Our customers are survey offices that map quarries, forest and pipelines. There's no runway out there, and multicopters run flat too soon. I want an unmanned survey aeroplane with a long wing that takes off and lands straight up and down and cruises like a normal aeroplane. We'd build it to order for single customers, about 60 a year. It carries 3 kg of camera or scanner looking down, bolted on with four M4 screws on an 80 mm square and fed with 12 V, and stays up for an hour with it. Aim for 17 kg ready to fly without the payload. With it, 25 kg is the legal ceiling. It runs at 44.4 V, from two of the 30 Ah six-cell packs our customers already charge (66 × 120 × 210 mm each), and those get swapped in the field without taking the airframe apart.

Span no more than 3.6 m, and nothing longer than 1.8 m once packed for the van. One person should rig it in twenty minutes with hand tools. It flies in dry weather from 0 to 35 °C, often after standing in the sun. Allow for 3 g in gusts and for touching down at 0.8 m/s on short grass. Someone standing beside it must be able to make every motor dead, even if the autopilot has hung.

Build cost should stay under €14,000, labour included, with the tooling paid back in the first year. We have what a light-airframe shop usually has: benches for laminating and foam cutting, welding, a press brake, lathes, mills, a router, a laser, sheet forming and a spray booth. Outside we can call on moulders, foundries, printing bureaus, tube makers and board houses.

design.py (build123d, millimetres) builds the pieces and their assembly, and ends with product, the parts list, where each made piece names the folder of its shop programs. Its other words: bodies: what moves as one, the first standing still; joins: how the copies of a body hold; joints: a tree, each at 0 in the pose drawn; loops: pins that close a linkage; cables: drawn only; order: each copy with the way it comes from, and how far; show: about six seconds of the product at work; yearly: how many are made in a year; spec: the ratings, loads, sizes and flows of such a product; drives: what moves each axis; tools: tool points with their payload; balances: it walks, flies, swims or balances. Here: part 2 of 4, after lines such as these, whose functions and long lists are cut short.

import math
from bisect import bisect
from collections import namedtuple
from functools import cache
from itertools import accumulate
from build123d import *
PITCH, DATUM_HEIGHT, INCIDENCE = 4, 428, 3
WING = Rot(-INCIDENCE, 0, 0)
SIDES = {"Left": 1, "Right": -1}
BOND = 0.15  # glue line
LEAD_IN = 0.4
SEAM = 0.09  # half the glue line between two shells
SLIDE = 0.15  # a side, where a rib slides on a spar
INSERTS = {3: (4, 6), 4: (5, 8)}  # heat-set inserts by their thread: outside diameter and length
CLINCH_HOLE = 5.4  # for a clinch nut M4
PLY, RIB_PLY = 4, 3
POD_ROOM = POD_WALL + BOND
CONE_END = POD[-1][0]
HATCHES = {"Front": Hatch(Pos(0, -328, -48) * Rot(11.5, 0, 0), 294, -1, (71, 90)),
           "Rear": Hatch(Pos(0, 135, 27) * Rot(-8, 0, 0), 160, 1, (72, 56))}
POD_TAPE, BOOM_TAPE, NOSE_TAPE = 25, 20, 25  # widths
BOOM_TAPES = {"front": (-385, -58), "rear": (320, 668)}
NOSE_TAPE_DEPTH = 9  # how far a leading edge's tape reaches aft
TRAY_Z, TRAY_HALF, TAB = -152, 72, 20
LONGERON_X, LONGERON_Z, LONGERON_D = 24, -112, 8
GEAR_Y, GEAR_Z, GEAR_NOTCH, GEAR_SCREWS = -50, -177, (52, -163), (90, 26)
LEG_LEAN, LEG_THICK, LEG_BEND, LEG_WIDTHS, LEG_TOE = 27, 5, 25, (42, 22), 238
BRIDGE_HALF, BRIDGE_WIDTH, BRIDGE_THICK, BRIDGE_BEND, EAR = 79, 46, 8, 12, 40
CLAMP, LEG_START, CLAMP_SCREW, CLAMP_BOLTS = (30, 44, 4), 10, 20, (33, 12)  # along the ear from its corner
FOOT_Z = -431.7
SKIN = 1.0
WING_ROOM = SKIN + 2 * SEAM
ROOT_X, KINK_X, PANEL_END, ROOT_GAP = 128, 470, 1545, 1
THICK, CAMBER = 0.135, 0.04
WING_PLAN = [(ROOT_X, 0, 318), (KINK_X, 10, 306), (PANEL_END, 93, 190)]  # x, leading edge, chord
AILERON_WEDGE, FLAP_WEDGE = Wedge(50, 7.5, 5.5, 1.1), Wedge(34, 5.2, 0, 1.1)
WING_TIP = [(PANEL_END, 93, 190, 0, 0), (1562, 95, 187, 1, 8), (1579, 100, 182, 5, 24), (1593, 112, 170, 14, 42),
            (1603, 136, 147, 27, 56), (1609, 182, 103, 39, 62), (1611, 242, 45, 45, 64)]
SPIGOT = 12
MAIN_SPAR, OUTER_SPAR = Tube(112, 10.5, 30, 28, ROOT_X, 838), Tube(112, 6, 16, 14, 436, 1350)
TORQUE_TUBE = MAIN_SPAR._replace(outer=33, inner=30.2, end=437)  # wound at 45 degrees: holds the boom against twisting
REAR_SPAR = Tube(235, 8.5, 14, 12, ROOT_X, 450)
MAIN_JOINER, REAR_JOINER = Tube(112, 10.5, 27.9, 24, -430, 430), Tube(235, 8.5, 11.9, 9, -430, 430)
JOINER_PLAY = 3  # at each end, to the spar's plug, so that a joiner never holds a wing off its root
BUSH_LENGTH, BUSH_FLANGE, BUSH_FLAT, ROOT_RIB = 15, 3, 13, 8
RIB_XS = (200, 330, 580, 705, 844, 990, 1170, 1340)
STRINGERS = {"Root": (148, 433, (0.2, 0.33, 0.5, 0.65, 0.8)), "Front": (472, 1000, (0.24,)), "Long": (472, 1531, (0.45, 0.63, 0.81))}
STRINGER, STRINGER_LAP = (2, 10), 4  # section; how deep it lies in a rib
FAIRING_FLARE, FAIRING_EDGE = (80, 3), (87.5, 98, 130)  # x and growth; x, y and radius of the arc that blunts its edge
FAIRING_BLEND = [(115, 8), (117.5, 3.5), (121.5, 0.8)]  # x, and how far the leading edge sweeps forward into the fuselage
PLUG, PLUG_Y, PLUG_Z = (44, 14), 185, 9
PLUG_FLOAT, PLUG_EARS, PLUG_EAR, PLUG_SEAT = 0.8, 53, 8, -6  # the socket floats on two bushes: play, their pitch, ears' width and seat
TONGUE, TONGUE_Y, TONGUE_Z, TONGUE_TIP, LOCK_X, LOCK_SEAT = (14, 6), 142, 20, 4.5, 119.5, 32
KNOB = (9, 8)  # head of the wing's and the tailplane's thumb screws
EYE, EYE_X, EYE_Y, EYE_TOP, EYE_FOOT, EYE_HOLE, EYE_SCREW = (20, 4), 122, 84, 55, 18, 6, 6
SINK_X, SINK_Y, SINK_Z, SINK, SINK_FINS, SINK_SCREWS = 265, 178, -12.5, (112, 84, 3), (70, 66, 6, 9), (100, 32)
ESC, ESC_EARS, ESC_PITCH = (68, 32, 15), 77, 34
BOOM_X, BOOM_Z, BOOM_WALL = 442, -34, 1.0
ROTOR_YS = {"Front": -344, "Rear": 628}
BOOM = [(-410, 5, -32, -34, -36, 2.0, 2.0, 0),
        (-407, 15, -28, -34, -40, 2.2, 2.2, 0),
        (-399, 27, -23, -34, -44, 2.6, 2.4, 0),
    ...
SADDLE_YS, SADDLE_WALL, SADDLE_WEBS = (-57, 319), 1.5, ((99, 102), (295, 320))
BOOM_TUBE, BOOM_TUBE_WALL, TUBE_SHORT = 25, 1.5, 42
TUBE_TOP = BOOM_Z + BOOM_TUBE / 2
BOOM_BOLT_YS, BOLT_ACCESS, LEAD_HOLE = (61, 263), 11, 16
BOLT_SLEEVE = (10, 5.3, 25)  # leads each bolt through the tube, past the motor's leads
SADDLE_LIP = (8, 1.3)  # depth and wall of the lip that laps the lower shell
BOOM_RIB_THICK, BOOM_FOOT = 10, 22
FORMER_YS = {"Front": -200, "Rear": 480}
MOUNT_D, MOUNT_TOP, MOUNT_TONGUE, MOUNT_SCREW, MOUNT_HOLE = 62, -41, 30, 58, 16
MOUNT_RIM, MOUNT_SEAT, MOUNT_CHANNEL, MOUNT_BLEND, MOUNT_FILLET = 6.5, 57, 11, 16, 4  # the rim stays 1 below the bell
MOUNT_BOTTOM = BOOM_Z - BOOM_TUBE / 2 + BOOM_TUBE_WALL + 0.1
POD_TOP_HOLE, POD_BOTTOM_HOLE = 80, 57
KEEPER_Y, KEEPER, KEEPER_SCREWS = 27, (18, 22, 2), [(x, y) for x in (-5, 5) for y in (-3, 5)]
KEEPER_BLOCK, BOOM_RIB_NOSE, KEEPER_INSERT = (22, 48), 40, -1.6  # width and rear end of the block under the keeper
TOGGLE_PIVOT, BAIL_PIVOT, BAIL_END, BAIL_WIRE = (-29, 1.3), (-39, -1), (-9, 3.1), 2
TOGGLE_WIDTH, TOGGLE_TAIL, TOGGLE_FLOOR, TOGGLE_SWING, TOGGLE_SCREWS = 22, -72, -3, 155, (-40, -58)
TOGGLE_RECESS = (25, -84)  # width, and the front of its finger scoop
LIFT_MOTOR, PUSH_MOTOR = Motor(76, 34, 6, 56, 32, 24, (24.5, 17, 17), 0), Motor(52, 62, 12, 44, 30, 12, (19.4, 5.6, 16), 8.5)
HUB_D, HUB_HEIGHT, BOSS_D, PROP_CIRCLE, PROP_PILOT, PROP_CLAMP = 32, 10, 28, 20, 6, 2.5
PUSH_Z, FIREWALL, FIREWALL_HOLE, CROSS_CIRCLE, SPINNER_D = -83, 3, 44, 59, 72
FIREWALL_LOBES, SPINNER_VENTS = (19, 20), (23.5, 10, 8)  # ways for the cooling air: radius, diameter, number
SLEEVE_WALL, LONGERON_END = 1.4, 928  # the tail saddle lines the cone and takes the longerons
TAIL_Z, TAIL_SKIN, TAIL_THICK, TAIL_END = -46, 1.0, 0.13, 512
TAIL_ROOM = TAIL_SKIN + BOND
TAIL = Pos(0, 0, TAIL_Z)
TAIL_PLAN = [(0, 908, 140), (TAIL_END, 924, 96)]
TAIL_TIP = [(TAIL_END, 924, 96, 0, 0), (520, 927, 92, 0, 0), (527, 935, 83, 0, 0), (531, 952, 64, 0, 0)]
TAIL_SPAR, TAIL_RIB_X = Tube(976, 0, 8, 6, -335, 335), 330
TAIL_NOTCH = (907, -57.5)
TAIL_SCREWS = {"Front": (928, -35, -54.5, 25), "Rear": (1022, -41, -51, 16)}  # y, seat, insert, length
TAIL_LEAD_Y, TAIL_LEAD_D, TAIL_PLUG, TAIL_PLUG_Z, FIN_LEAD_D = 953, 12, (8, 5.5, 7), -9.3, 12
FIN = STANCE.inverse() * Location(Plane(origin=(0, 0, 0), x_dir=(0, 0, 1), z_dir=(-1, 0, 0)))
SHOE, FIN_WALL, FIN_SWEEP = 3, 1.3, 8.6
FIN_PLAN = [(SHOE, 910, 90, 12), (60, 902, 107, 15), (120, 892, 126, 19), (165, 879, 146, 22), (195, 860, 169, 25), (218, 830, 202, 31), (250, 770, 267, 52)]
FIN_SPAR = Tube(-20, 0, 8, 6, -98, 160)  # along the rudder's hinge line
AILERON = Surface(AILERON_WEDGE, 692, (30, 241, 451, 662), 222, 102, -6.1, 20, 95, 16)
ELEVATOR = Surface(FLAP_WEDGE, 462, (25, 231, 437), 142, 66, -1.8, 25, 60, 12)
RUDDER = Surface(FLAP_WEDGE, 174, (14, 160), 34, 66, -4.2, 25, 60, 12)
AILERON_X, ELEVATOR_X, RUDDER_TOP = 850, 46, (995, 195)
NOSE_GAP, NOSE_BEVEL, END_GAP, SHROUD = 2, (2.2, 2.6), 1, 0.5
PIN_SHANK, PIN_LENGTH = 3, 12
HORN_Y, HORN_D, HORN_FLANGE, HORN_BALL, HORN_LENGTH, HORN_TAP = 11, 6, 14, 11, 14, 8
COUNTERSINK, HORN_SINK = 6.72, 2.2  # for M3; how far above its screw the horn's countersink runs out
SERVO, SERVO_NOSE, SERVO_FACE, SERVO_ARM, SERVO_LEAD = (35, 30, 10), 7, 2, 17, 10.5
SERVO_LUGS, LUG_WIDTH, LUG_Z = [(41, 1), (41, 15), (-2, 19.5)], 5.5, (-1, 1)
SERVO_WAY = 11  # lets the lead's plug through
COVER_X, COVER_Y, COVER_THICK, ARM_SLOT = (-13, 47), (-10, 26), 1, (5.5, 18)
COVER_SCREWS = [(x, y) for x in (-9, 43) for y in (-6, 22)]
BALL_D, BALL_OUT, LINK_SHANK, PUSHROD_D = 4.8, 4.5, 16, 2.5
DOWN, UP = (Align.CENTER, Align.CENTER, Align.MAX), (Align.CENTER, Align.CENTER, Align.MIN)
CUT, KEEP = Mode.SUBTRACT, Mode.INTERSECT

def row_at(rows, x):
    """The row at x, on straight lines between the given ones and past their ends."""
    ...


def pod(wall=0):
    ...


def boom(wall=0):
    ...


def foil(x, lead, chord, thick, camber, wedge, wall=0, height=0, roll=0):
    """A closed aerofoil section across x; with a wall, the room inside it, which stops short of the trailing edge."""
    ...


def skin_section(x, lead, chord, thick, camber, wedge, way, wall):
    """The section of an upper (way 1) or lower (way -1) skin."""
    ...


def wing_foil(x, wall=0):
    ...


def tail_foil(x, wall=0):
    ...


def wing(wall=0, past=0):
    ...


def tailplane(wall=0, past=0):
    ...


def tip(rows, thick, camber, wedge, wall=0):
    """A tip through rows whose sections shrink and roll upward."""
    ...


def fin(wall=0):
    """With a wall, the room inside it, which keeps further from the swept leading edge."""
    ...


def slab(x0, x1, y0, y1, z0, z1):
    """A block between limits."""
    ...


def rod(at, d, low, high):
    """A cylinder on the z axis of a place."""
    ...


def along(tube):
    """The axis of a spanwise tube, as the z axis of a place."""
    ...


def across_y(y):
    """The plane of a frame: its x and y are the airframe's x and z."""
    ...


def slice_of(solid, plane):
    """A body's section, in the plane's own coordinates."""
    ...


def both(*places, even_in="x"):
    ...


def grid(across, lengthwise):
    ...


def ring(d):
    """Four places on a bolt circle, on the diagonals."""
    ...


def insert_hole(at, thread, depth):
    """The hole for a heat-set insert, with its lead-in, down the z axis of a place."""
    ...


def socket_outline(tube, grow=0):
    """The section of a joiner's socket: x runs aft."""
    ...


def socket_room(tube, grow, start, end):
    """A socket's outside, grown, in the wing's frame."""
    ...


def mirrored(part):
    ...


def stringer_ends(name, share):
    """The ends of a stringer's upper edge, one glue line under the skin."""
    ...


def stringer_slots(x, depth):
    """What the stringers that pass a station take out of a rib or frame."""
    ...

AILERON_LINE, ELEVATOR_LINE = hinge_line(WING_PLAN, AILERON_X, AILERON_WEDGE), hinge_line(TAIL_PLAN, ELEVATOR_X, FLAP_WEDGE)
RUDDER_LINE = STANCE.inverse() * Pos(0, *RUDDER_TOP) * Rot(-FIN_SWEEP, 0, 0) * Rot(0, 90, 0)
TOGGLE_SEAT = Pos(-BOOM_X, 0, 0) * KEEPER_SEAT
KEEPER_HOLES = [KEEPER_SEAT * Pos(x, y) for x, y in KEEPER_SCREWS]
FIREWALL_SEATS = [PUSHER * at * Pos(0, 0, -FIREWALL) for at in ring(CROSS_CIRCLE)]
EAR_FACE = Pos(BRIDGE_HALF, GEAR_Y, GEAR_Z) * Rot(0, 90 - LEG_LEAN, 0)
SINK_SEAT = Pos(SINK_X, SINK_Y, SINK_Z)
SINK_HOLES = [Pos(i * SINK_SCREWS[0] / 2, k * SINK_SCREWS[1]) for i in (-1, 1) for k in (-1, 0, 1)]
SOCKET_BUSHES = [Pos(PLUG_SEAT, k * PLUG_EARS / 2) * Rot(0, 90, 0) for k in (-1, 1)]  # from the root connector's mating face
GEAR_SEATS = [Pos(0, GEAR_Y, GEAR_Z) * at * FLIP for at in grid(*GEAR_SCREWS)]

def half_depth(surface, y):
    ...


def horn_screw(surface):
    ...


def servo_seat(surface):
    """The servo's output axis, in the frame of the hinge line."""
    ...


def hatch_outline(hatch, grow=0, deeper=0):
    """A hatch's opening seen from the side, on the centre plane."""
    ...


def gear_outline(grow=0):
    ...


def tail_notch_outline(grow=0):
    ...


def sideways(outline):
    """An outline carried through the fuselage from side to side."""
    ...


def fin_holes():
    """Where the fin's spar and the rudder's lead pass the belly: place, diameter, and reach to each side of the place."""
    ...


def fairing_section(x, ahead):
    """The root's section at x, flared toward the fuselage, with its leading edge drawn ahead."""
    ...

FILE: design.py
def make_left_root_fairing():
    """The stub between fuselage and wing, with the seats of sockets, plug, tongue and eye."""
    face, (x, y, radius) = ROOT_X - ROOT_GAP, FAIRING_EDGE
    bosses = [socket_room(tube, 2.5, 80, face) for tube in (MAIN_SPAR, REAR_SPAR)]
    bosses += [slab(80, face, EYE_Y - 13, MAIN_SPAR.y, EYE_FOOT - 3, 40), slab(80, face, MAIN_SPAR.y, TONGUE_Y + 10, TONGUE_Z - 8, 40),
               slab(80, face, PLUG_Y - PLUG_EARS / 2 - 7, PLUG_Y + PLUG_EARS / 2 + 7, PLUG_Z - PLUG[1] / 2 - 3, PLUG_Z + PLUG[1] / 2 + 3)]
    with BuildPart() as fairing:
        add(Solid.make_loft([fairing_section(*row) for row in ((FAIRING_FLARE[0], FAIRING_BLEND[0][1]), *FAIRING_BLEND, (face, 0))], ruled=True))
        add(slab(70, x + 10, 30, 170, 20, 45) - rod(Pos(x + radius, y), 2 * radius, 0, 50), mode=CUT)
        add(Solid.extrude(Face(wing_foil(ROOT_X, 2)).moved(Pos(-ROOT_GAP - 2.5, 0, 0)), (-60, 0, 0)).cut(*bosses), mode=CUT)
        add(pod(-BOND).moved(WING.inverse()), mode=CUT)
        add(sideways(hatch_outline(HATCHES["Rear"], 1, 0.5)).moved(WING.inverse()), mode=CUT)
        add([socket_room(tube, BOND, 70, ROOT_X) for tube in (MAIN_SPAR, REAR_SPAR)], mode=CUT)
        with Locations((100, PLUG_Y, PLUG_Z)):
            Box(60, PLUG[0] + 2 * PLUG_FLOAT, PLUG[1] + 2 * PLUG_FLOAT, mode=CUT)
        with BuildSketch(Plane.YZ.offset(ROOT_X + PLUG_SEAT)):
            with Locations((PLUG_Y, PLUG_Z)):
                SlotCenterToCenter(PLUG_EARS, PLUG_EAR + 2 * PLUG_FLOAT)
        extrude(amount=-PLUG_SEAT, mode=CUT)
        add([rod(Pos(ROOT_X, PLUG_Y, PLUG_Z) * at, 1.8, -9, 0) for at in SOCKET_BUSHES], mode=CUT)
        with Locations((100, TONGUE_Y, TONGUE_Z - 0.2)):
            Box(60, TONGUE[0] + 0.8, TONGUE[1] + 0.6, mode=CUT)
        add([rod(Pos(LOCK_X, TONGUE_Y), 4.5, TONGUE_Z - 6, 40), rod(Pos(LOCK_X, TONGUE_Y), KNOB[0] + 0.8, LOCK_SEAT, 40)], mode=CUT)
        with Locations((EYE_X, EYE_Y, EYE_FOOT)):
            Box(EYE[1] + 2 * SEAM, EYE[0] + 2 * SEAM, 30, align=UP, mode=CUT)
        with Locations(Pos(face - 0.2, EYE_Y, EYE_FOOT + EYE_SCREW) * Rot(0, 90, 0)):
            CounterSinkHole(1.7, COUNTERSINK / 2, 10, counter_sink_angle=90)
    return fairing.part


def make_right_root_fairing():
    return mirrored(make_left_root_fairing())


def make_hanging_eye():
    with BuildPart() as eye:
        with BuildSketch(Plane.YZ) as outline:
            Rectangle(EYE[0], EYE_TOP - EYE_FOOT, align=(Align.CENTER, Align.MIN))
            fillet(outline.vertices().group_by(Axis.Y)[-1], 5)
            with Locations((0, EYE_TOP - EYE_FOOT - 10)):
                Circle(EYE_HOLE / 2, mode=CUT)
            with Locations((0, EYE_SCREW)):
                Circle(1.5, mode=CUT)  # M3
        extrude(amount=EYE[1] / 2, both=True)
    return eye.part


def make_firewall():
    """Lies free in the cone's end; the cross's screws pass through it into the tail saddle."""
    outline = slice_of(pod(POD_ROOM), across_y(CONE_END))
    with BuildPart() as wall:
        with BuildSketch(across_y(CONE_END)):
            add(outline)
            with Locations((0, TAIL_NOTCH[1])):
                Rectangle(100, 20, align=(Align.CENTER, Align.MIN), mode=CUT)
            with Locations((0, PUSH_Z)):
                Circle(FIREWALL_HOLE / 2, mode=CUT)
                with PolarLocations(FIREWALL_LOBES[0], 3, start_angle=180, angular_range=270):
                    Circle(FIREWALL_LOBES[1] / 2, mode=CUT)
                with Locations(*ring(CROSS_CIRCLE)):
                    Circle(1.7, mode=CUT)
        extrude(amount=FIREWALL)
    return wall.part


def make_motor_cross():
    with BuildPart() as cross:
        with BuildSketch():
            for angle in (45, 135):
                SlotCenterToCenter(CROSS_CIRCLE - 1, 9, rotation=angle)
            Circle(12)
            Circle(6.5, mode=CUT)
            with Locations(*ring(CROSS_CIRCLE)):
                Circle(1.7, mode=CUT)
            with Locations(*ring(PUSH_MOTOR.circle)):
                Circle(2.25, mode=CUT)
        extrude(amount=FIREWALL)
    return cross.part


def make_spinner():
    """A vented dome over the pusher's bell. Its hub sits on the bell's boss, shut in by a clamp plate on which the propeller's screws bear."""
    r, bore, top = SPINNER_D / 2, HUB_D / 2 - 1 + SEAM, PROP_CLAMP - 0.3
    seat, outside, foot = BOSS_D / 2 + BOND, HUB_D / 2 + 0.3, 0.3 - PUSH_MOTOR.boss
    with BuildPart() as dome:
        with BuildSketch(Plane.XZ):
            with BuildLine():
                Spline((r, -41), (r - 1, -29), (r - 6, -14), (r - 14, -3.4), (bore + 1.5, top))
                Polyline((bore + 1.5, top), (bore, top), (bore, -SEAM), (seat, -SEAM), (seat, foot + LEAD_IN), (seat + LEAD_IN, foot), (outside, foot), (outside, -1.2))
                Spline((outside, -1.2), (r - 15, -5), (r - 7.3, -14.7), (r - 2.5, -29.2), (r - 1.5, -41))
                Line((r - 1.5, -41), (r, -41))
            make_face()
        revolve(axis=Axis.Z)
        with PolarLocations(SPINNER_VENTS[0], SPINNER_VENTS[2]):
            Cylinder(SPINNER_VENTS[1] / 2, 40, mode=CUT)
    return dome.part


def make_propeller_clamp():
    with BuildPart() as clamp:
        Cylinder(HUB_D / 2 - 1, PROP_CLAMP, align=UP)
        chamfer(clamp.edges().sort_by(Axis.Z)[-1], 0.5)
        Hole(PROP_PILOT / 2)
        with Locations(*ring(PROP_CIRCLE)):
            Hole(1.7)
    return clamp.part


# ================================================================== landing gear
def make_gear_block():
    """Closes the belly's notch, carries the tray and takes the bridge's screws."""
    half = GEAR_NOTCH[0] / 2
    with BuildPart() as block:
        add(pod(POD_ROOM) & slab(-100, 100, GEAR_Y - half - 8, GEAR_Y + half + 8, -200, TRAY_Z - SEAM))
        add(pod() & sideways(gear_outline(-0.2)))
        add(slab(-58, 58, GEAR_Y - BRIDGE_WIDTH / 2, GEAR_Y + BRIDGE_WIDTH / 2, GEAR_Z, GEAR_Z + 10))
        with BuildSketch(Plane.XY.offset(TRAY_Z)):
            with Locations((0, GEAR_Y)):
                RectangleRounded(70, 2 * half + 6, 5)
                with GridLocations(GEAR_SCREWS[0] + 34, 0, 2, 1):
                    RectangleRounded(14, 2 * half + 6, 4)
        extrude(amount=-14, mode=CUT)
        add([insert_hole(at, 4, 13) for at in GEAR_SEATS], mode=CUT)
    return block.part


def bent_strip(points, thickness, radius):
    """The section of a strip whose outer face runs through points, bent toward its right."""
    ways = [(b - a).normalized() for a, b in zip(points, points[1:])]
    rights = [Vector(w.Y, -w.X) for w in ways]
    mitres = [rights[0], *((a + b) / (1 + a.dot(b)) for a, b in zip(rights, rights[1:])), rights[-1]]
    inner = [p + m * thickness for p, m in zip(points, mitres)]
    with BuildSketch() as section:
        with BuildLine():
            FilletPolyline(*points, radius=radius + thickness)
            FilletPolyline(*inner, radius=radius)
            Line(points[0], inner[0])
            Line(points[-1], inner[-1])
        make_face()
    return section.sketch


LEG_WAY = Vector(math.sin(math.radians(LEG_LEAN)), -math.cos(math.radians(LEG_LEAN)))
LEG_KNEE = (GEAR_Z - FOOT_Z) / -LEG_WAY.Y  # along the ear's face, from its corner to the floor
LEG_PARALLEL, LEG_NARROW, LEG_FOOT = EAR + 5, LEG_KNEE - 30, LEG_TOE - BRIDGE_HALF - LEG_KNEE * LEG_WAY.X


def clamp_holes(thumb=4.5):
    """Place and diameter: the thumb screw, which holds a leg while it is fitted, and the two bolts that carry its moment."""
    return [(Pos(CLAMP_SCREW, 0), thumb), *((Pos(CLAMP_BOLTS[0], side * CLAMP_BOLTS[1]), 5.3) for side in (-1, 1))]


def make_gear_bridge():
    corner = Vector(BRIDGE_HALF, GEAR_Z)
    end = corner + LEG_WAY * EAR
    with BuildPart() as bridge:
        with BuildSketch(across_y(GEAR_Y)):
            add(bent_strip([Vector(-end.X, end.Y), Vector(-corner.X, corner.Y), corner, end], BRIDGE_THICK, BRIDGE_BEND))
        extrude(amount=BRIDGE_WIDTH / 2, both=True)
        with Locations((0, GEAR_Y, GEAR_Z)), Locations(*grid(*GEAR_SCREWS)):
            Cylinder(2.25, 20, mode=CUT)
        for hole, d in clamp_holes(CLINCH_HOLE):
            add([rod(at, d, -BRIDGE_THICK - 1, 1) for at in both(EAR_FACE * hole)], mode=CUT)
    return bridge.part


def make_leg():
    """Drawn on the ear's face: x down the leg, z outward."""
    knee = Vector(LEG_KNEE, 0)
    toe = knee + Vector(LEG_WAY.X, -LEG_WAY.Y) * LEG_FOOT
    wide, narrow = (w / 2 for w in LEG_WIDTHS)
    with BuildPart() as leg:
        with BuildSketch(Plane.XZ):
            add(bent_strip([toe, knee, Vector(LEG_START, 0)], LEG_THICK, LEG_BEND))
        extrude(amount=wide, both=True)
        with BuildSketch():
            side = [(0, wide), (LEG_PARALLEL, wide), (LEG_NARROW, narrow), (LEG_KNEE + 50, narrow)]
            Polygon(*[(x, -y) for x, y in side], *side[::-1], align=None)
        extrude(amount=60, both=True, mode=KEEP)
        for hole, d in clamp_holes():
            add(rod(hole, d, -1, LEG_THICK + 1), mode=CUT)
    return leg.part


def make_leg_clamp():
    with BuildPart() as clamp:
        with BuildSketch():
            with Locations((LEG_START + CLAMP[0] / 2, 0)):
                RectangleRounded(*CLAMP[:2], 3)
            for hole, d in clamp_holes():
                with Locations(hole):
                    Circle(d / 2, mode=CUT)
        extrude(amount=CLAMP[2])
    return clamp.part


# ================================================================== control surfaces and servo bays
def surface_section(surface):
    wedge, shoulder = surface.wedge, NOSE_GAP + NOSE_BEVEL[0]
    side = [(NOSE_GAP, wedge.half - NOSE_BEVEL[1]), (shoulder, round(half_depth(surface, shoulder), 2)), (wedge.chord, wedge.edge)]
    return [*((y, -z) for y, z in side), *side[::-1]]


def control_surface(surface):
    with BuildPart() as flap:
        with BuildSketch(Plane.YZ):
            Polygon(*surface_section(surface), align=None)
        extrude(amount=surface.length)
        add([rod(Pos(x, NOSE_GAP) * Rot(-90, 0, 0), PIN_SHANK + 0.1, -1, PIN_LENGTH + 1) for x in surface.hinges], mode=CUT)
        with Locations(horn_screw(surface) * Pos(0, 0, HORN_SINK)):
            CounterSinkHole(1.7, COUNTERSINK / 2 + HORN_SINK, 20, counter_sink_angle=90)
    return flap.part


def make_left_aileron():
    return control_surface(AILERON)


def make_right_aileron():
    return mirrored(control_surface(AILERON))


def make_left_elevator():
    return control_surface(ELEVATOR)


def make_right_elevator():
    return mirrored(control_surface(ELEVATOR))


def make_rudder():
    return control_surface(RUDDER)


def make_horn():
    with BuildPart() as horn:
        Cylinder(HORN_FLANGE / 2, 1, align=DOWN)
        Cylinder(HORN_D / 2, HORN_LENGTH, align=DOWN)
        chamfer(horn.edges().sort_by(Axis.Z)[0], 0.5)
        Cylinder(1.5, HORN_TAP, align=DOWN, mode=CUT)  # M3
        with Locations((0, 0, -HORN_BALL)):
            Cylinder(1, HORN_D + 1, rotation=(0, 90, 0), mode=CUT)  # M2
    return horn.part


def hinge_spar(surface, start, end, half, lift):
    # Closes the skins ahead of a surface and takes its hinge points
    with BuildPart() as spar:
        with BuildSketch(across_y(PLY / 2)):
            with Locations((start, lift)):
                Rectangle(end - start, 2 * half, align=(Align.MIN, Align.CENTER))
            with Locations(*[(x, 0) for x in surface.hinges]):
                Circle(PIN_SHANK / 2 + 0.05, mode=CUT)
        extrude(amount=PLY)
    return spar.part


def make_aileron_spar():
    return hinge_spar(AILERON, -2, AILERON.length - SPIGOT + 2, 6.6, 0.2)


def make_elevator_spar():
    return hinge_spar(ELEVATOR, 4, ELEVATOR.length - SPIGOT + 2, 4.3, 0)


def surface_gap(surface, past):
    """What a surface takes out of the skins, in the frame of its hinge line."""
    with BuildSketch() as gap:
        with Locations((-END_GAP, -SHROUD)):
            RectangleRounded(surface.length + 2 * END_GAP + past, surface.wedge.chord + 10, 1.6, align=Align.MIN)
    return gap.sketch


def cover_outline(grow=0):
    """In the frame of the servo."""
    with BuildSketch() as outline:
        with Locations((sum(COVER_X) / 2, sum(COVER_Y) / 2)):
            RectangleRounded(COVER_X[1] - COVER_X[0] + 2 * grow, COVER_Y[1] - COVER_Y[0] + 2 * grow, 3 + grow)
    return outline.sketch


def upright(outline, low, high):
    """A flat outline carried from one height to another."""
    return Compound([Solid.extrude(face.moved(Pos(0, 0, low)), (0, 0, high - low)) for face in outline.faces()])


def lug_outline(grow=0):
    """The servo's three lugs, in its frame."""
    middle = SERVO_FACE + SERVO[0] / 2
    with BuildSketch() as outline:
        for x, y in SERVO_LUGS:
            with Locations(((x + middle) / 2, y)):
                SlotCenterToCenter(abs(x - middle), LUG_WIDTH + 2 * grow)
    return outline.sketch


def servo_bay(at, way_end, way_floor):
    """What a servo, its lugs, arm and lead, and the screws take out of a frame. Only the lugs bear."""
    seat, play = -SERVO[2] / 2, 0.3
    rooms = [upright(cover_outline(0.3), seat - 10, seat),
             slab(SERVO_FACE - play, SERVO_FACE + SERVO[0] + play, -SERVO_NOSE - play, SERVO[1] - SERVO_NOSE + play, seat - 1, play - seat),
             upright(lug_outline(play), seat - 1, LUG_Z[1]),
             slab(-4.5, SERVO_FACE, -ARM_SLOT[1] / 2, ARM_SLOT[1] / 2, seat - 1, -seat),
             slab(way_end, SERVO_FACE, SERVO_LEAD - SERVO_WAY / 2, SERVO_LEAD + SERVO_WAY / 2, way_floor, 3),
             *(rod(Pos(x, y), 1.8, seat - 1, seat + 7) for x, y in COVER_SCREWS),
             *(rod(Pos(x, y), 1.8, seat - 1, LUG_Z[0] + 7.5) for x, y in SERVO_LUGS)]
    return [room.moved(at) for room in rooms]


def servo_frame(room, at, back, spars):
    # A block between the skins that holds a servo
    with BuildPart() as block:
        add(room & slab(COVER_X[0] - 4, COVER_X[1] + 4, COVER_Y[0] - 3, back, -30, 30).moved(at))
        add(upright(cover_outline(), -SERVO[2] / 2, 0).moved(at))
        add([*servo_bay(at, -30, -SERVO[2]), *spars], mode=CUT)
        add(slab(-5, COVER_X[1] - 8, -40, back + 1, SERVO[2] / 2 + 3, 40).moved(at), mode=CUT)
    return block.part


def make_left_aileron_servo_frame():
    at = AILERON_LINE * servo_seat(AILERON)
    return servo_frame(wing(WING_ROOM), at, COVER_Y[1] + 12, stringer_slots(at.position.X, STRINGER[1]))


def make_right_aileron_servo_frame():
    return mirrored(make_left_aileron_servo_frame())


def make_left_elevator_servo_frame():
    spar = rod(along(TAIL_SPAR), TAIL_SPAR.outer + 2 * BOND, 0, TAIL_END)
    return servo_frame(tailplane(TAIL_ROOM), ELEVATOR_LINE * servo_seat(ELEVATOR), COVER_Y[1] + 24, [spar])


def make_right_elevator_servo_frame():
    return mirrored(make_left_elevator_servo_frame())

def make_servo_cover():
    with BuildPart() as cover:
        with BuildSketch():
            add(cover_outline())
            with Locations((-1.5, 0)):
                RectangleRounded(ARM_SLOT[0], ARM_SLOT[1] - 2, 1.5, mode=CUT)
            with Locations(*COVER_SCREWS):
                Circle(1.25, mode=CUT)
        extrude(amount=COVER_THICK / 2, both=True)
    return cover.part


# ================================================================== wing
def wing_underside_openings():
    """Heat sink, boom rib feet and motor leads, seen from below in the airframe; then the servo cover."""
    with BuildSketch() as outline:
        with Locations((SINK_X, SINK_Y)):
            RectangleRounded(SINK[0] + 1, SINK[1] + 1, 5.5)
        with Locations(*[(BOOM_X, y) for y in BOOM_BOLT_YS]):
            RectangleRounded(BOOM_RIB_THICK + 3, BOOM_FOOT + 9, 2)
        with Locations((BOOM_X - 3, SINK_Y)):
            RectangleRounded(32, 72, 8)
    return [*outline.sketch.faces(), cover_outline(0.4).face().moved(AILERON_LINE * servo_seat(AILERON))]


def aileron_gap():
    return surface_gap(AILERON, 20).face().moved(AILERON_LINE)


def through(face):
    """An outline carried through a skin."""
    return Solid.extrude(face.moved(Pos(0, 0, -60)), (0, 0, 120))


def wing_skin(way):
    with BuildPart() as skin:
        add(Solid.make_loft([skin_section(*row, THICK, CAMBER, AILERON_WEDGE, way, SKIN) for row in WING_PLAN], ruled=True))
        add(through(aileron_gap()), mode=CUT)
        if way > 0:
            add([rod(WING.inverse() * at, 3.4, -4, 2) for at in KEEPER_HOLES], mode=CUT)
        else:
            add([through(face) for face in wing_underside_openings()], mode=CUT)
    return skin.part


def make_left_upper_wing_skin():
    return wing_skin(1)


def make_left_lower_wing_skin():
    return wing_skin(-1)


def make_right_upper_wing_skin():
    return mirrored(wing_skin(1))


def make_right_lower_wing_skin():
    return mirrored(wing_skin(-1))


def nose_tape(body, skin, stations):
    # Laps the seam of a leading edge from inside
    edge = [(x, lead + skin + NOSE_TAPE_DEPTH) for x, lead in stations]
    with BuildPart() as tape:
        add(body(skin) & through(Face(Wire.make_polygon([*edge, (edge[-1][0], -50), (edge[0][0], -50)]))))
        add(body(skin + BOND), mode=CUT)
    return tape.part


def make_left_wing_tape():
    return nose_tape(wing, SKIN, [row_at(WING_PLAN, x)[:2] for x in (ROOT_X + ROOT_RIB + 2, KINK_X, PANEL_END - SPIGOT - 1)])


def make_right_wing_tape():
    return mirrored(make_left_wing_tape())


def make_stringer(name):
    # Of the skin's own plastic, so that it grows with it; its notches space the ribs
    start, end, shares = STRINGERS[name]
    stretch = sum((b - a).length for a, b in (stringer_ends(name, share) for share in shares)) / len(shares) / (end - start)
    with BuildPart() as stringer:
        with BuildSketch(Plane.XZ):
            Rectangle(end - start, STRINGER[1], align=(Align.MIN, Align.MAX))
            with Locations(*[(round((x - start) * stretch, 1), -STRINGER_LAP) for x in RIB_XS if start < x < end]):
                Rectangle(RIB_PLY + 0.9, STRINGER[1], align=(Align.CENTER, Align.MAX), mode=CUT)
        extrude(amount=STRINGER[0] / 2, both=True)
    return stringer.part


def rib_outline(room, x, thickness):
    """The section that a rib at x fits, taken at its outboard face."""
    return slice_of(room, Plane.YZ.offset(x + thickness / 2))


def make_wing_rib(x):
    # Bonded to the skins and free on the spars, along which it slides as the skins warm and cool
    outline, (_, lead, chord) = rib_outline(wing(WING_ROOM), x, RIB_PLY), row_at(WING_PLAN, x)
    back = lead + chord - (AILERON_WEDGE.chord + NOSE_GAP + PLY + BOND if x > AILERON_X else 22)
    spars = [next(tube for tube in (TORQUE_TUBE, MAIN_SPAR, OUTER_SPAR) if x < tube.end), *[REAR_SPAR] * (x < REAR_SPAR.end)]
    crossings = [row_at([tuple(p) for p in stringer_ends(name, share)], x)[1:] for name, (start, end, shares) in STRINGERS.items() for share in shares if start < x < end]
    with BuildPart() as rib:
        with BuildSketch(Plane.YZ):
            add(outline)
            with Locations((back, 0)):
                Rectangle(100, 100, align=(Align.MIN, Align.CENTER), mode=CUT)
            for tube in spars:
                with Locations((tube.y, tube.z)):
                    Circle(tube.outer / 2 + SLIDE, mode=CUT)
            with Locations(*[(y, z - STRINGER_LAP - BOND) for y, z in crossings]):
                Rectangle(STRINGER[0] + 2 * BOND, STRINGER[1], align=(Align.CENTER, Align.MIN), mode=CUT)
            with Locations((175, chord * 0.03)):
                SlotOverall(66, chord * 0.055, mode=CUT)
            if lead < 45:
                with Locations(((lead + 112) / 2, chord * 0.024)):
                    SlotOverall(68 - lead, chord * 0.055, mode=CUT)
        extrude(amount=RIB_PLY / 2, both=True)
    return rib.part


def make_root_rib():
    # Passes the torque tube's moment to both joiners; the skins slide on its edge
    outline = rib_outline(wing(WING_ROOM), ROOT_X + ROOT_RIB / 2, ROOT_RIB)
    with BuildPart() as rib:
        with BuildSketch(Plane.YZ):
            add(outline)
            for tube in (TORQUE_TUBE, REAR_SPAR):
                with Locations((tube.y, tube.z)):
                    Circle(tube.outer / 2 + SEAM, mode=CUT)
            for place, size in (((PLUG_Y, PLUG_Z), PLUG), ((TONGUE_Y, TONGUE_Z), TONGUE)):
                with Locations(place):
                    Rectangle(size[0] + BOND, size[1] + BOND, mode=CUT)
                    with Locations(*grid(size[0] + BOND, size[1] - 1.5)):
                        Circle(1, mode=CUT)  # lets a 2 mm cutter clear the corners
        extrude(amount=ROOT_RIB / 2, both=True)
    return rib.part


def make_wing_tongue():
    # Reaches from behind the root rib into the fairing, where the lock screw takes it
    shoulder = ROOT_X + ROOT_RIB - LOCK_X
    with BuildPart() as tongue:
        with BuildSketch() as outline:
            with Locations((-TONGUE_TIP, 0)):
                Rectangle(shoulder + TONGUE_TIP, TONGUE[0], align=(Align.MIN, Align.CENTER))
            chamfer(outline.vertices().group_by(Axis.X)[0], 1.5)
            with Locations((shoulder, 0)):
                Rectangle(8, TONGUE[0] + 10, align=(Align.MIN, Align.CENTER))
            Circle(2, mode=CUT)  # M4
        extrude(amount=TONGUE[1] / 2, both=True)
    return tongue.part


def bush_outline(d):
    """A bush seen along the main spar. Bush and plug are bonded to the outer spar lying on their flats, which clocks them."""
    with BuildSketch(Plane.YZ) as outline:
        Circle(d / 2)
        with Locations((0, BUSH_FLAT)):
            Rectangle(d, d, align=(Align.CENTER, Align.MIN), mode=CUT)
    return outline.sketch


OUTER_SEAT = Pos(0, 0, OUTER_SPAR.z - MAIN_SPAR.z) * Rot(0, 90, 0)


def make_spar_bush():
    # Seats the outer spar in the main spar's end, on which its flange stops
    with BuildPart() as bush:
        extrude(bush_outline(MAIN_SPAR.inner - 2 * SEAM), amount=-BUSH_LENGTH)
        chamfer(bush.faces().sort_by(Axis.X)[0].edges(), LEAD_IN)
        extrude(bush_outline(MAIN_SPAR.outer), amount=BUSH_FLANGE)
        add(rod(OUTER_SEAT, OUTER_SPAR.outer + 2 * SEAM, -BUSH_LENGTH, BUSH_FLANGE), mode=CUT)
    return bush.part


def make_main_spar_plug():
    # Caps the outer spar and stops the joiner; it goes in dry from the outboard end
    with BuildPart() as plug:
        extrude(bush_outline(MAIN_SPAR.inner - 2 * SEAM), amount=BUSH_LENGTH)
        chamfer(plug.faces().sort_by(Axis.X)[0].edges(), LEAD_IN)
        add(rod(OUTER_SEAT, OUTER_SPAR.outer + 2 * SEAM, OUTER_SPAR.start - MAIN_JOINER.end - JOINER_PLAY, BUSH_LENGTH), mode=CUT)
    return plug.part


def make_rear_spar_plug():
    # Stops the rear joiner; it goes in from the outboard end, as far as its head
    with BuildPart() as plug:
        Cylinder(REAR_SPAR.inner / 2 - SEAM, REAR_SPAR.end - REAR_JOINER.end - JOINER_PLAY, align=DOWN)
        chamfer(plug.edges().sort_by(Axis.Z)[0], LEAD_IN)
        Cylinder(REAR_SPAR.outer / 2, BUSH_FLANGE, align=UP)
    return plug.part


def boom_rib_section():
    """The boom rib seen from the side, in the airframe."""
    outline = Rot(0, 0, -INCIDENCE) * rib_outline(wing(WING_ROOM), BOOM_X, BOOM_RIB_THICK)
    with BuildSketch() as section:
        add(outline)
        with Locations((BOOM_BOLT_YS[1] + BOOM_FOOT / 2, 0)):
            Rectangle(100, 100, align=(Align.MIN, Align.CENTER), mode=CUT)
        with Locations((BOOM_RIB_NOSE, 0)):
            Rectangle(100, 100, align=(Align.MAX, Align.CENTER), mode=CUT)
        with Locations(*[(y, TUBE_TOP) for y in BOOM_BOLT_YS]):
            Rectangle(BOOM_FOOT, 12, align=(Align.CENTER, Align.MIN))
        fillet(section.vertices().filter_by(lambda v: TUBE_TOP + 1 < v.Y < TUBE_TOP + 11 and v.X < BOOM_BOLT_YS[1] and min(abs(abs(v.X - y) - BOOM_FOOT / 2) for y in BOOM_BOLT_YS) < 0.01), 3.5)
        with Locations((SINK_Y, 2)):
            RectangleRounded(74, 40, 8, align=(Align.CENTER, Align.MAX), mode=CUT)
        for tube in (MAIN_SPAR, REAR_SPAR):
            with Locations(tuple((WING * along(tube)).position)[1:]):
                Circle(tube.outer / 2 + SEAM, mode=CUT)
        with Locations((70, 9)):
            SlotOverall(40, 16, mode=CUT)
    return section.sketch


def make_boom_rib():
    # Ties both spars to the boom's tube
    with BuildPart() as rib:
        with BuildSketch(Plane.YZ):
            add(boom_rib_section())
        extrude(amount=BOOM_RIB_THICK / 2, both=True)
        add([rod(Pos(0, y, TUBE_TOP), 5, -1, 30) & slab(-9, 9, 0, 300, -30, 5) for y in BOOM_BOLT_YS], mode=CUT)  # M5
    return rib.part


def make_keeper_block():
    # The boom rib's nose, which takes the keeper's screws
    (wide, back), half = KEEPER_BLOCK, BOOM_RIB_THICK / 2 + BOND
    with BuildPart() as block:
        with BuildSketch(Plane.YZ):
            add(Rot(0, 0, -INCIDENCE) * rib_outline(wing(WING_ROOM), BOOM_X, wide))
            with Locations((back, 0)):
                Rectangle(400, 100, align=(Align.MIN, Align.CENTER), mode=CUT)
        extrude(amount=wide / 2, both=True)
        add(slab(-half, half, BOOM_RIB_NOSE - BOND, back, -30, 30), mode=CUT)
        add([insert_hole(TOGGLE_SEAT * Pos(x, y, KEEPER_INSERT), 3, 7) for x, y in KEEPER_SCREWS], mode=CUT)
    return block.part


def make_left_sink_frame():
    # Doubles the lower skin round the heat sink
    with BuildPart() as doubler:
        add(wing(WING_ROOM).moved(WING) & slab(-SINK[0] / 2 - 6, SINK[0] / 2 + 6, -SINK[1] / 2 - 5, SINK[1] / 2 + 5, -10, 6).moved(SINK_SEAT))
        with BuildSketch(Plane(SINK_SEAT)):
            RectangleRounded(SINK[0] + 1, SINK[1] + 1, 5.5)
        extrude(amount=-10, mode=CUT)
        with BuildSketch(Plane(SINK_SEAT)):
            RectangleRounded(ESC_EARS + 12, SINK[1] - 12, 3)
            with Locations(*SINK_HOLES):
                Circle(1.15)
        extrude(amount=10, mode=CUT)
    return doubler.part


def make_right_sink_frame():
    return mirrored(make_left_sink_frame())


FIN_PITCH = (SINK_FINS[0] - 2) / (SINK_FINS[3] - 1)
ESC_SEATS = [Pos(0, k * ESC_PITCH / 2) for k in (-1, 1)]
ESC_HOLES = [Pos(k * ESC_EARS / 2, 0) for k in (-1, 1)]


def make_heat_sink():
    with BuildPart() as sink:
        with BuildSketch():
            RectangleRounded(*SINK[:2], 5)
            with Locations(*SINK_HOLES):
                Circle(1.6, mode=CUT)
            with Locations(*ESC_SEATS), Locations(*ESC_HOLES):
                Circle(1.5, mode=CUT)  # M3
        extrude(amount=-SINK[2])
        with Locations((0, 0, -SINK[2])), GridLocations(FIN_PITCH, 0, SINK_FINS[3], 1):
            Box(2, SINK_FINS[1], SINK_FINS[2], align=DOWN)
    return sink.part


def end_cap(rows, thick, camber, wedge, section, room):
    """A tip with a spigot that fits between the skins."""
    end, lead, chord = rows[0][:3]
    spigot = [section(end, room + less).moved(Pos(-depth, 0, 0)) for depth, less in ((0, 0), (SPIGOT - 1.5, 0), (SPIGOT, LEAD_IN))]
    with BuildPart() as cap:
        add(tip(rows, thick, camber, wedge))
        add(Solid.make_loft(spigot, ruled=True) & slab(0, end + 1, 0, lead + chord - wedge.chord - NOSE_GAP, -50, 50))
    return cap.part


def make_left_wing_tip():
    (end, lead, chord, *_), wall = WING_TIP[0], 1.5
    back = lead + chord - AILERON_WEDGE.chord - NOSE_GAP - wall
    with BuildPart() as cap:
        add(end_cap(WING_TIP, THICK, CAMBER, AILERON_WEDGE, wing_foil, WING_ROOM))
        add(Solid.extrude(Face(wing_foil(end, WING_ROOM + wall)).moved(Pos(4, 0, 0)), (-SPIGOT - 5, 0, 0)) & slab(0, end + 9, 0, back, -50, 50), mode=CUT)
        add(tip([(end + 2, lead, chord, 0, 0), *WING_TIP[1:5]], THICK, CAMBER, AILERON_WEDGE, wall), mode=CUT)
    return cap.part


def make_right_wing_tip():
    return mirrored(make_left_wing_tip())


# ================================================================== boom
def boom_shell(way, start, end, opening):
    with BuildPart() as shell:
        add(boom() & slab(-60, 60, start, end, BOOM_Z + way * SEAM, BOOM_Z + way * 60))
        add(boom(BOOM_WALL), mode=CUT)
        with Locations(*[(0, y, BOOM_Z) for y in ROTOR_YS.values()]):
            Cylinder(opening / 2, 80, mode=CUT)
        if way < 0:
            with Locations(*[(0, y, BOOM_Z) for y in BOOM_BOLT_YS]):
                Cylinder(BOLT_ACCESS / 2, 80, mode=CUT)
    return shell.part


def make_lower_boom_shell():
    return boom_shell(-1, BOOM[0][0] - 1, BOOM[-1][0] + 1, POD_BOTTOM_HOLE)


def make_front_boom_shell():
    return boom_shell(1, BOOM[0][0] - 1, SADDLE_YS[0] - 2 * SEAM, POD_TOP_HOLE)


def make_rear_boom_shell():
    return boom_shell(1, SADDLE_YS[1] + 2 * SEAM, BOOM[-1][0] + 1, POD_TOP_HOLE)


def make_boom_tape(end, side):
    with BuildPart() as tape:
        add(boom(BOOM_WALL) & slab(side * 15, side * 60, *BOOM_TAPES[end], BOOM_Z - BOOM_TAPE / 2 + 1, BOOM_Z + BOOM_TAPE / 2 - 1))
        add(boom(BOOM_WALL + BOND), mode=CUT)
    return tape.part


def toggle_recess():
    """The latch's recess with its round finger scoop, on the keeper's seat."""
    wide, front = TOGGLE_RECESS
    with BuildSketch() as outline:
        with Locations((0, front / 2 + wide / 2)):
            SlotOverall(wide - front, wide, rotation=90)
    return outline.sketch


def make_boom_saddle():
    """The upper half of the boom where it wraps the leading edge and lies under the wing."""
    section = Face(wing_foil(BOOM_X - 22, -0.3)).moved(Pos(-BOOM_X - 18, 0, 0))
    lead = row_at(WING_PLAN, BOOM_X)[1]
    webs = [slab(-30, 30, *ys, -60, 30) for ys in SADDLE_WEBS] + [slab(-14.5, 14.5, SADDLE_YS[0], lead + 6, TUBE_TOP + BOND, 30)]
    half = BOOM_TUBE / 2 + BOND
    lip = (boom(BOOM_WALL + BOND) & slab(-30, 30, *SADDLE_YS, BOOM_Z - SADDLE_LIP[0], BOOM_Z + 3)) - boom(BOOM_WALL + BOND + SADDLE_LIP[1])
    with BuildPart() as saddle:
        add(boom() & slab(-30, 30, *SADDLE_YS, BOOM_Z + SEAM, 30))
        add(boom(SADDLE_WALL).cut(*webs), mode=CUT)
        add(lip)
        add(slab(-half, half, -100, 400, -60, TUBE_TOP + BOND), mode=CUT)
        add(upright(toggle_recess(), TOGGLE_FLOOR, 20).moved(TOGGLE_SEAT), mode=CUT)
        add(slab(-TOGGLE_RECESS[0] / 2, TOGGLE_RECESS[0] / 2, TOGGLE_PIVOT[0] + 5, 20, -9, 20).moved(TOGGLE_SEAT), mode=CUT)
        add(Solid.extrude(section, (80, 0, 0)).moved(WING), mode=CUT)
        add(slab(-40, 40, lead + 7, 330, 0.4, 60).moved(WING), mode=CUT)
        add([rod(TOGGLE_SEAT * Pos(0, y, TOGGLE_FLOOR), 2.3, -9.5, 1) for y in TOGGLE_SCREWS], mode=CUT)
    return saddle.part


TUBE_YS = (ROTOR_YS["Front"] + TUBE_SHORT, ROTOR_YS["Rear"] - TUBE_SHORT)
LEAD_YS = (SINK_Y - 10, SINK_Y + ESC_PITCH / 2)
MOUNT_SCREW_YS = (ROTOR_YS["Front"] + MOUNT_SCREW, ROTOR_YS["Rear"] - MOUNT_SCREW)


def make_boom_tube():
    with BuildPart() as tube:
        with BuildSketch(across_y(TUBE_YS[1])):
            Rectangle(BOOM_TUBE, BOOM_TUBE)
            offset(amount=-BOOM_TUBE_WALL, kind=Kind.INTERSECTION, mode=CUT)
        extrude(amount=TUBE_YS[1] - TUBE_YS[0])
        with BuildSketch():
            with Locations(*[(0, y) for y in LEAD_YS]):
                Circle(LEAD_HOLE / 2)
            with Locations(*[(0, y) for y in BOOM_BOLT_YS]):
                Circle(2.75)
        extrude(amount=BOOM_TUBE, mode=CUT)
        with BuildSketch():
            with Locations(*[(0, y) for y in BOOM_BOLT_YS]):
                Circle(BOLT_SLEEVE[0] / 2 + 0.1)
            with Locations(*[(0, y) for y in MOUNT_SCREW_YS]):
                Circle(2.25)
        extrude(amount=-BOOM_TUBE, mode=CUT)
    return tube.part


def boom_former(y):
    outline = slice_of(boom(BOOM_WALL + BOND), across_y(y))
    with BuildPart() as former:
        with BuildSketch(across_y(y + RIB_PLY / 2)):
            add(outline)
            with Locations((0, BOOM_Z)):
                Rectangle(BOOM_TUBE + BOND, BOOM_TUBE + BOND, mode=CUT)
        extrude(amount=RIB_PLY)
    return former.part


def make_front_boom_former():
    return boom_former(FORMER_YS["Front"])


def make_rear_boom_former():
    return boom_former(FORMER_YS["Rear"])


TONGUE_WIDE = BOOM_TUBE - 2 * BOOM_TUBE_WALL - 0.2


def mount_outline():
    with BuildSketch() as outline:
        Circle(MOUNT_D / 2)
        Rectangle(TONGUE_WIDE, TUBE_SHORT + MOUNT_TONGUE, align=(Align.CENTER, Align.MIN))
        fillet(outline.vertices().filter_by(lambda v: 0 < v.Y < TUBE_SHORT), MOUNT_BLEND)
        chamfer(outline.vertices().group_by(Axis.Y)[-1], 1)
    return outline.sketch


def mount_pocket():
    """The motor's seat, and the channel for its leads."""
    with BuildSketch() as outline:
        Circle(MOUNT_SEAT / 2)
        Rectangle(MOUNT_CHANNEL, TUBE_SHORT + MOUNT_TONGUE + MOUNT_CHANNEL, align=(Align.CENTER, Align.MIN))
        fillet(outline.vertices().filter_by(lambda v: 0 < v.Y < TUBE_SHORT), 3)
    return outline.sketch


def make_motor_mount():
    """A cup for the motor, whose rim runs on as the walls of a channel that is bonded and screwed into the boom's tube."""
    plate = MOUNT_TOP - MOUNT_BOTTOM
    with BuildPart() as mount:
        extrude(mount_outline(), amount=TONGUE_WIDE)
        with BuildSketch(Plane.YZ):
            with Locations((TUBE_SHORT + MOUNT_FILLET, plate + MOUNT_RIM)):
                RectangleRounded(2 * MOUNT_D, 2 * TONGUE_WIDE, MOUNT_FILLET, align=(Align.MAX, Align.MIN))
        extrude(amount=MOUNT_D, both=True, mode=CUT)
        add(upright(mount_pocket(), plate, TONGUE_WIDE), mode=CUT)
        Hole(MOUNT_HOLE / 2)  # cooling air and drain
        with Locations(*ring(LIFT_MOTOR.circle)):
            Hole(2.25)
        with Locations((0, MOUNT_SCREW)):
            Hole(2)  # M4
    return mount.part


# ================================================================== tail
def elevator_gaps():
    gap = surface_gap(ELEVATOR, 20).face().moved(ELEVATOR_LINE)
    return [gap, gap.mirror(Plane.YZ)]


def tail_cover_openings():
    opening = cover_outline(0.4).face().moved(ELEVATOR_LINE * servo_seat(ELEVATOR))
    return [opening, opening.mirror(Plane.YZ)]


def tail_skin_holes(way):
    """y and diameter of the holes on a tailplane skin's centre line."""
    return [(y, 10.5 if way > 0 else 4.5) for y, *_ in TAIL_SCREWS.values()] + [(TAIL_LEAD_Y, TAIL_LEAD_D)] * (way < 0)


def tail_skin(way):
    stations = [(x, *row_at(TAIL_PLAN, abs(x))[1:]) for x in (-TAIL_END, 0, TAIL_END)]
    with BuildPart() as skin:
        add(Solid.make_loft([skin_section(*row, TAIL_THICK, 0, FLAP_WEDGE, way, TAIL_SKIN) for row in stations], ruled=True))
        add([through(face) for face in elevator_gaps() + tail_cover_openings() * (way < 0)], mode=CUT)
        add([rod(Pos(0, y), d, -20, 20) for y, d in tail_skin_holes(way)], mode=CUT)
    return skin.part


def make_upper_tail_skin():
    return tail_skin(1)


def make_lower_tail_skin():
    return tail_skin(-1)


def make_tail_tape():
    return nose_tape(tailplane, TAIL_SKIN, [(x, row_at(TAIL_PLAN, abs(x))[1]) for x in (SPIGOT + 1 - TAIL_END, 0, TAIL_END - SPIGOT - 1)])


def tail_plug_seat(low, high, play=BOND):
    x, y = (size / 2 + play for size in TAIL_PLUG[:2])
    return slab(-x, x, TAIL_LEAD_Y - y, TAIL_LEAD_Y + y, low, high)


def make_tail_centre_block():
    """Takes the tailplane's screws and its spar."""
    with BuildPart() as block:
        add(tailplane(TAIL_ROOM) & slab(-14, 14, 915, 1032, -20, 20))
        for y, seat, _, _ in TAIL_SCREWS.values():
            add(rod(Pos(0, y), 10, 0, seat - TAIL_Z))
            add(rod(Pos(0, y), 4.5, -20, 20), mode=CUT)
        add(rod(along(TAIL_SPAR), TAIL_SPAR.outer + 2 * BOND, -20, 20), mode=CUT)
        add(slab(-20, 20, TAIL_LEAD_Y - 6, TAIL_LEAD_Y + 6, TAIL_PLUG_Z + TAIL_PLUG[2], 4.5), mode=CUT)
        add(tail_plug_seat(-20, 0), mode=CUT)
    return block.part


def make_tail_rib():
    outline = rib_outline(tailplane(TAIL_ROOM), TAIL_RIB_X, RIB_PLY)
    back = sum(row_at(TAIL_PLAN, TAIL_RIB_X)[1:]) - FLAP_WEDGE.chord - NOSE_GAP - PLY - BOND
    with BuildPart() as rib:
        with BuildSketch(Plane.YZ):
            add(outline)
            with Locations((back, 0)):
                Rectangle(100, 100, align=(Align.MIN, Align.CENTER), mode=CUT)
            with Locations((TAIL_SPAR.y, 0)):
                Circle(TAIL_SPAR.outer / 2 + SEAM, mode=CUT)
        extrude(amount=RIB_PLY / 2, both=True)
    return rib.part


def make_tail_tip():
    with BuildPart() as cap:
        add(end_cap(TAIL_TIP, TAIL_THICK, 0, FLAP_WEDGE, tail_foil, TAIL_ROOM))
        with BuildSketch(Plane.YZ.offset(TAIL_END - SPIGOT)):
            with Locations((TAIL_TIP[0][1] + 35, 0)):
                SlotOverall(46, 6)
        extrude(amount=SPIGOT + 8, mode=CUT)
    return cap.part


FIN_SPAR_AXIS = RUDDER_LINE * along(FIN_SPAR)


def make_tail_saddle():
    """Lines the cone's end and closes its notch; it ties the longerons to the tailplane's screws, the fin's spar and the firewall."""
    (start, floor), front, back = TAIL_NOTCH, TAIL_NOTCH[0] - 10, CONE_END - FIREWALL
    sockets = [Pos(side * LONGERON_X, front, LONGERON_Z) * Rot(-90, 0, 0) for side in SIDES.values()]
    solid = [slab(-50, 50, front, back, floor - 2, 0), *(rod(at, 10, -13, 0) for at in FIREWALL_SEATS),
             *(rod(at, LONGERON_D + 4, 0, LONGERON_END - front + 3) for at in sockets),
             *(slab(side * LONGERON_X, side * 50, front, LONGERON_END, LONGERON_Z - 1, LONGERON_Z + 1) for side in SIDES.values()),
             *(slab(side * LONGERON_X - 1, side * LONGERON_X + 1, front, LONGERON_END, -150, floor) for side in SIDES.values())]
    with BuildPart() as saddle:
        add(pod(POD_ROOM) & slab(-50, 50, front, back, -150, 0))
        add(pod(POD_ROOM + SLEEVE_WALL).cut(*solid), mode=CUT)
        with BuildSketch(Plane.YZ):
            with Locations(((LONGERON_END + back) / 2 - 4, PUSH_Z - 6)):
                SlotOverall(74, 30)
        extrude(amount=50, both=True, mode=CUT)
        add(pod() & sideways(tail_notch_outline(-0.2)))
        add([rod(Pos(0, y), 11, insert - 11, floor) for y, _, insert, _ in TAIL_SCREWS.values()])
        add(rod(FIN_SPAR_AXIS, 14, FIN_SPAR.start - 9, FIN_SPAR.start + 16))
        add(tailplane(-SEAM).moved(TAIL), mode=CUT)
        add(slab(-50, 50, TAIL_PLAN[0][1] + 1, CONE_END + 9, TAIL_Z - 0.6, 0), mode=CUT)
        add(rod(FIN_SPAR_AXIS, FIN_SPAR.outer + 2 * BOND, FIN_SPAR.start, FIN_SPAR.start + 20), mode=CUT)
        add([rod(at, d, -reach, reach) for at, d, reach in fin_holes()], mode=CUT)
        add([rod(at, LONGERON_D + 2 * BOND, 0, LONGERON_END - front + 1) for at in sockets], mode=CUT)
        add([insert_hole(Pos(0, y, insert), 4, 12) for y, _, insert, _ in TAIL_SCREWS.values()], mode=CUT)
        add([insert_hole(at, 3, 9) for at in FIREWALL_SEATS], mode=CUT)
        add(tail_plug_seat(-100, 0, 2), mode=CUT)  # the socket hangs on its lead, and is plugged in by hand
    return saddle.part


def make_fin():
    """The downward fin, which is the third leg."""
    servo = RUDDER_LINE * servo_seat(RUDDER)
    solid = [slab(COVER_X[0] - 3, COVER_X[1] + 3, COVER_Y[0] - 3, COVER_Y[1] + 3, -20, SERVO[2] / 2 + 3).moved(servo),
             slab(-200, 250, FIN_SPAR.y - 6, 80, -30, 30).moved(RUDDER_LINE), slab(0, SHOE + 8, 800, 1100, -30, 30).moved(FIN)]
    with BuildPart() as blade:
        add(fin())
        add(fin(FIN_WALL).cut(*solid), mode=CUT)
        add(pod(-BOND), mode=CUT)
        add(slab(-60, 60, 700, 1100, -122, 0), mode=CUT)
        add(upright(surface_gap(RUDDER, 0), -20, 20).moved(RUDDER_LINE), mode=CUT)
        add(slab(0, RUDDER.length, -NOSE_GAP, 0, -FLAP_WEDGE.half + 0.8, FLAP_WEDGE.half - 0.8).moved(RUDDER_LINE), mode=CUT)
        add([rod(RUDDER_LINE * Pos(x, 0) * Rot(90, 0, 0), PIN_SHANK + 0.1, 0, NOSE_GAP + PIN_LENGTH + 0.5) for x in RUDDER.hinges], mode=CUT)
        add(rod(FIN_SPAR_AXIS, FIN_SPAR.outer + 2 * BOND, FIN_SPAR.start, FIN_SPAR.end), mode=CUT)
        add(servo_bay(servo, -18, 1.5 - SERVO[2] / 2), mode=CUT)
    return blade.part


def make_fin_shoe():
    _, lead, chord, depth = FIN_PLAN[0]
    with BuildPart() as shoe:
        extrude(Face(foil(0, lead, chord, depth / chord, 0, FLAP_WEDGE)), amount=SHOE, dir=(1, 0, 0))
    return shoe.part


# ================================================================== bought parts
def make_tube(outer, inner, length):
    with BuildPart() as tube:
        Cylinder(outer / 2, length, align=UP)
        chamfer(tube.edges().filter_by(GeomType.CIRCLE), LEAD_IN)
        Hole(inner / 2)
    return tube.part


def tube_of(tube):
    return make_tube(tube.outer, tube.inner, tube.end - tube.start)


def make_rear_socket():
    with BuildPart() as socket:
        add(upright(socket_outline(REAR_SPAR), 0, 2 * (ROOT_X - ROOT_GAP)))
        add(upright(socket_outline(REAR_SPAR, (REAR_SPAR.inner - REAR_SPAR.outer) / 2), 0, 2 * ROOT_X), mode=CUT)
    return socket.part


# thread: head diameter and height, key
CAP_HEADS = {3: (5.5, 3, 2.5), 4: (7, 4, 3), 5: (8.5, 5, 4)}
BUTTON_HEADS = {2.5: (4.7, 1.4, 1.5), 3: (5.7, 1.65, 2), 4: (7.6, 2.2, 2.5)}
PAN_HEADS = {2.2: (4.2, 1.8), 2.9: (5.5, 2.4)}
# thread: flats and height of the hexagon; the collar's radii and height
LOCKING_NUTS = {3: (5.5, 2.4, (2.6, 2.2, 1.6)), 5: (8, 4.7, (3.75, 3.2, 1.5))}


def socket_screw(profile, key):
    """A screw turned from its half section, with a hexagon socket in its top."""
    top = max(z for _, z in profile)
    with BuildPart() as screw:
        with BuildSketch(Plane.XZ):
            Polygon(*profile, align=None)
        revolve(axis=Axis.Z)
        with BuildSketch(Plane.XY.offset(top)):
            RegularPolygon(key / 2, 6, major_radius=False)
        extrude(amount=-0.6 * key, mode=CUT)
    return screw.part


def shank(d, length):
    return [(0, -length), (0.38 * d, -length), (d / 2, 0.12 * d - length)]


@cache
def make_cap_screw(d, length):
    head, high, key = CAP_HEADS[d]
    return socket_screw([*shank(d, length), (d / 2, 0), (head / 2, 0), (head / 2, 0.9 * high), (0.45 * head, high), (0, high)], key)


@cache
def make_button_screw(d, length):
    head, high, key = BUTTON_HEADS[d]
    return socket_screw([*shank(d, length), (d / 2, 0), (head / 2, 0), (head / 2, 0.15 * high), (0.42 * head, 0.6 * high), (0.25 * head, high), (0, high)], key)


@cache
def make_countersunk_screw(d, length):
    return socket_screw([*shank(d, length), (d / 2, -0.62 * d), (1.12 * d, 0), (0, 0)], 2 * d / 3)


@cache
def make_tapping_screw(d, length):
    head, high = PAN_HEADS[d]
    with BuildPart() as screw:
        with BuildSketch(Plane.XZ):
            Polygon((0, -length), (0.1 * d, -length), (d / 2, 0.8 * d - length), (d / 2, 0), (head / 2, 0), (head / 2, 0.6 * high), (head / 3, high), (0, high), align=None)
        revolve(axis=Axis.Z)
        with Locations((0, 0, high)), PolarLocations(0, 2, angular_range=180):
            Box(head / 2, d / 4, high / 2, align=DOWN, mode=CUT)
    return screw.part


def make_thumb_screw(head, high, length, rim):
    """A screw M4 with a knurled head, whose rim stands on a collar."""
    with BuildPart() as screw:
        with Locations((0, 0, high)):
            Cylinder(head / 2, rim, align=DOWN)
            with PolarLocations(head / 2, 24):
                Box(head / 24, head / 24, rim, rotation=(0, 0, 45), align=DOWN, mode=CUT)
        Cylinder(4, high, align=UP)
        Cylinder(2, length, align=DOWN)
    return screw.part


def make_hexagon(flats, d, high):
    """A nut or a standoff."""
    with BuildPart() as nut:
        with BuildSketch():
            RegularPolygon(flats / 2, 6, major_radius=False)
            Circle(d / 2, mode=CUT)
        extrude(amount=high)
    return nut.part

def make_locking_nut(d):
    """With a nylon ring."""
    flats, high, collar = LOCKING_NUTS[d]
    with BuildPart() as nut:
        add(make_hexagon(flats, d, high))
        with Locations((0, 0, high)):
            Cone(*collar, align=UP)
        Hole(d / 2)
    return nut.part


def make_insert(thread):
    d, length = INSERTS[thread]
    with BuildPart() as insert:
        Cylinder(d / 2, length, align=DOWN)
        Hole(thread / 2)
    return insert.part


def make_clinch_nut():
    with BuildPart() as nut:
        Cylinder(3.95, 2, align=UP)
        Cylinder(CLINCH_HOLE / 2, 0.9, align=DOWN)
        Hole(2)
    return nut.part


def make_pin(d, length):
    with BuildPart() as pin:
        Cylinder(d / 2, length, align=UP)
        chamfer(pin.edges().filter_by(GeomType.CIRCLE), d / 10)
    return pin.part


def make_threaded_rod(length):
    with BuildPart() as stud:
        Cylinder(PUSHROD_D / 2, length, align=DOWN)
    return stud.part


def make_module(size):
    """A boxed unit that stands on z = 0."""
    with BuildPart() as box:
        Box(*size, align=UP)
        fillet(box.edges().filter_by(Axis.Z), min(size) / 5)
    return box.part


def make_motor_base(motor):
    top = motor.height - 7
    with BuildPart() as base:
        Cylinder(motor.base / 2, 7, align=UP)
        Cylinder(11, top, align=UP)
        Hole(8)
        with Locations(*ring(motor.circle)):
            Cylinder(2, 7, align=UP, mode=CUT)  # M4
        if motor.vent:
            with PolarLocations((motor.base + 20) / 4, 4):
                Cylinder(motor.vent / 2, 7, align=UP, mode=CUT)
    return base.part


def make_motor_windings(motor):
    outside, high = motor.bell / 2 - 4, motor.height - 18
    with BuildPart() as pack:
        with BuildSketch(Plane.XY.offset(10)):
            Circle(outside)
            with PolarLocations(outside, motor.slots):
                Rectangle(0.7 * outside, 1.5, mode=CUT)
            Circle(11, mode=CUT)
        extrude(amount=high)
    return pack.part


def make_motor_bell(motor):
    r, top, boss, (out, wide, long) = motor.bell / 2, motor.height, BOSS_D / 2, motor.window
    with BuildPart() as bell:
        with BuildSketch(Plane.XZ):
            Polygon((0, 0.5), (5.5, 0.5), (5.5, 1.9), (3.98, 1.9), (3.98, top - 6.9), (boss, top - 6.9), (boss, top - 3.5), (r - 3.5, top - 4.5), (r - 3.5, 7.5), (r, 7.5),
                    (r, top - 3), (r - 3, top), (boss, top), (boss, top + motor.boss), (PROP_PILOT / 2 - 0.02, top + motor.boss),
                    (PROP_PILOT / 2 - 0.02, top + motor.boss + 7), (0, top + motor.boss + 7), align=None)
        revolve(axis=Axis.Z)
        with BuildSketch(Plane.XY.offset(top)):
            with PolarLocations(out, 6):
                Ellipse(wide / 2, long / 2)  # cooling windows
        extrude(amount=-5.5, mode=CUT)
        with Locations((0, 0, top + motor.boss)), Locations(*ring(PROP_CIRCLE)):
            Cylinder(1.5, 9, align=DOWN, mode=CUT)  # M3
    return bell.part
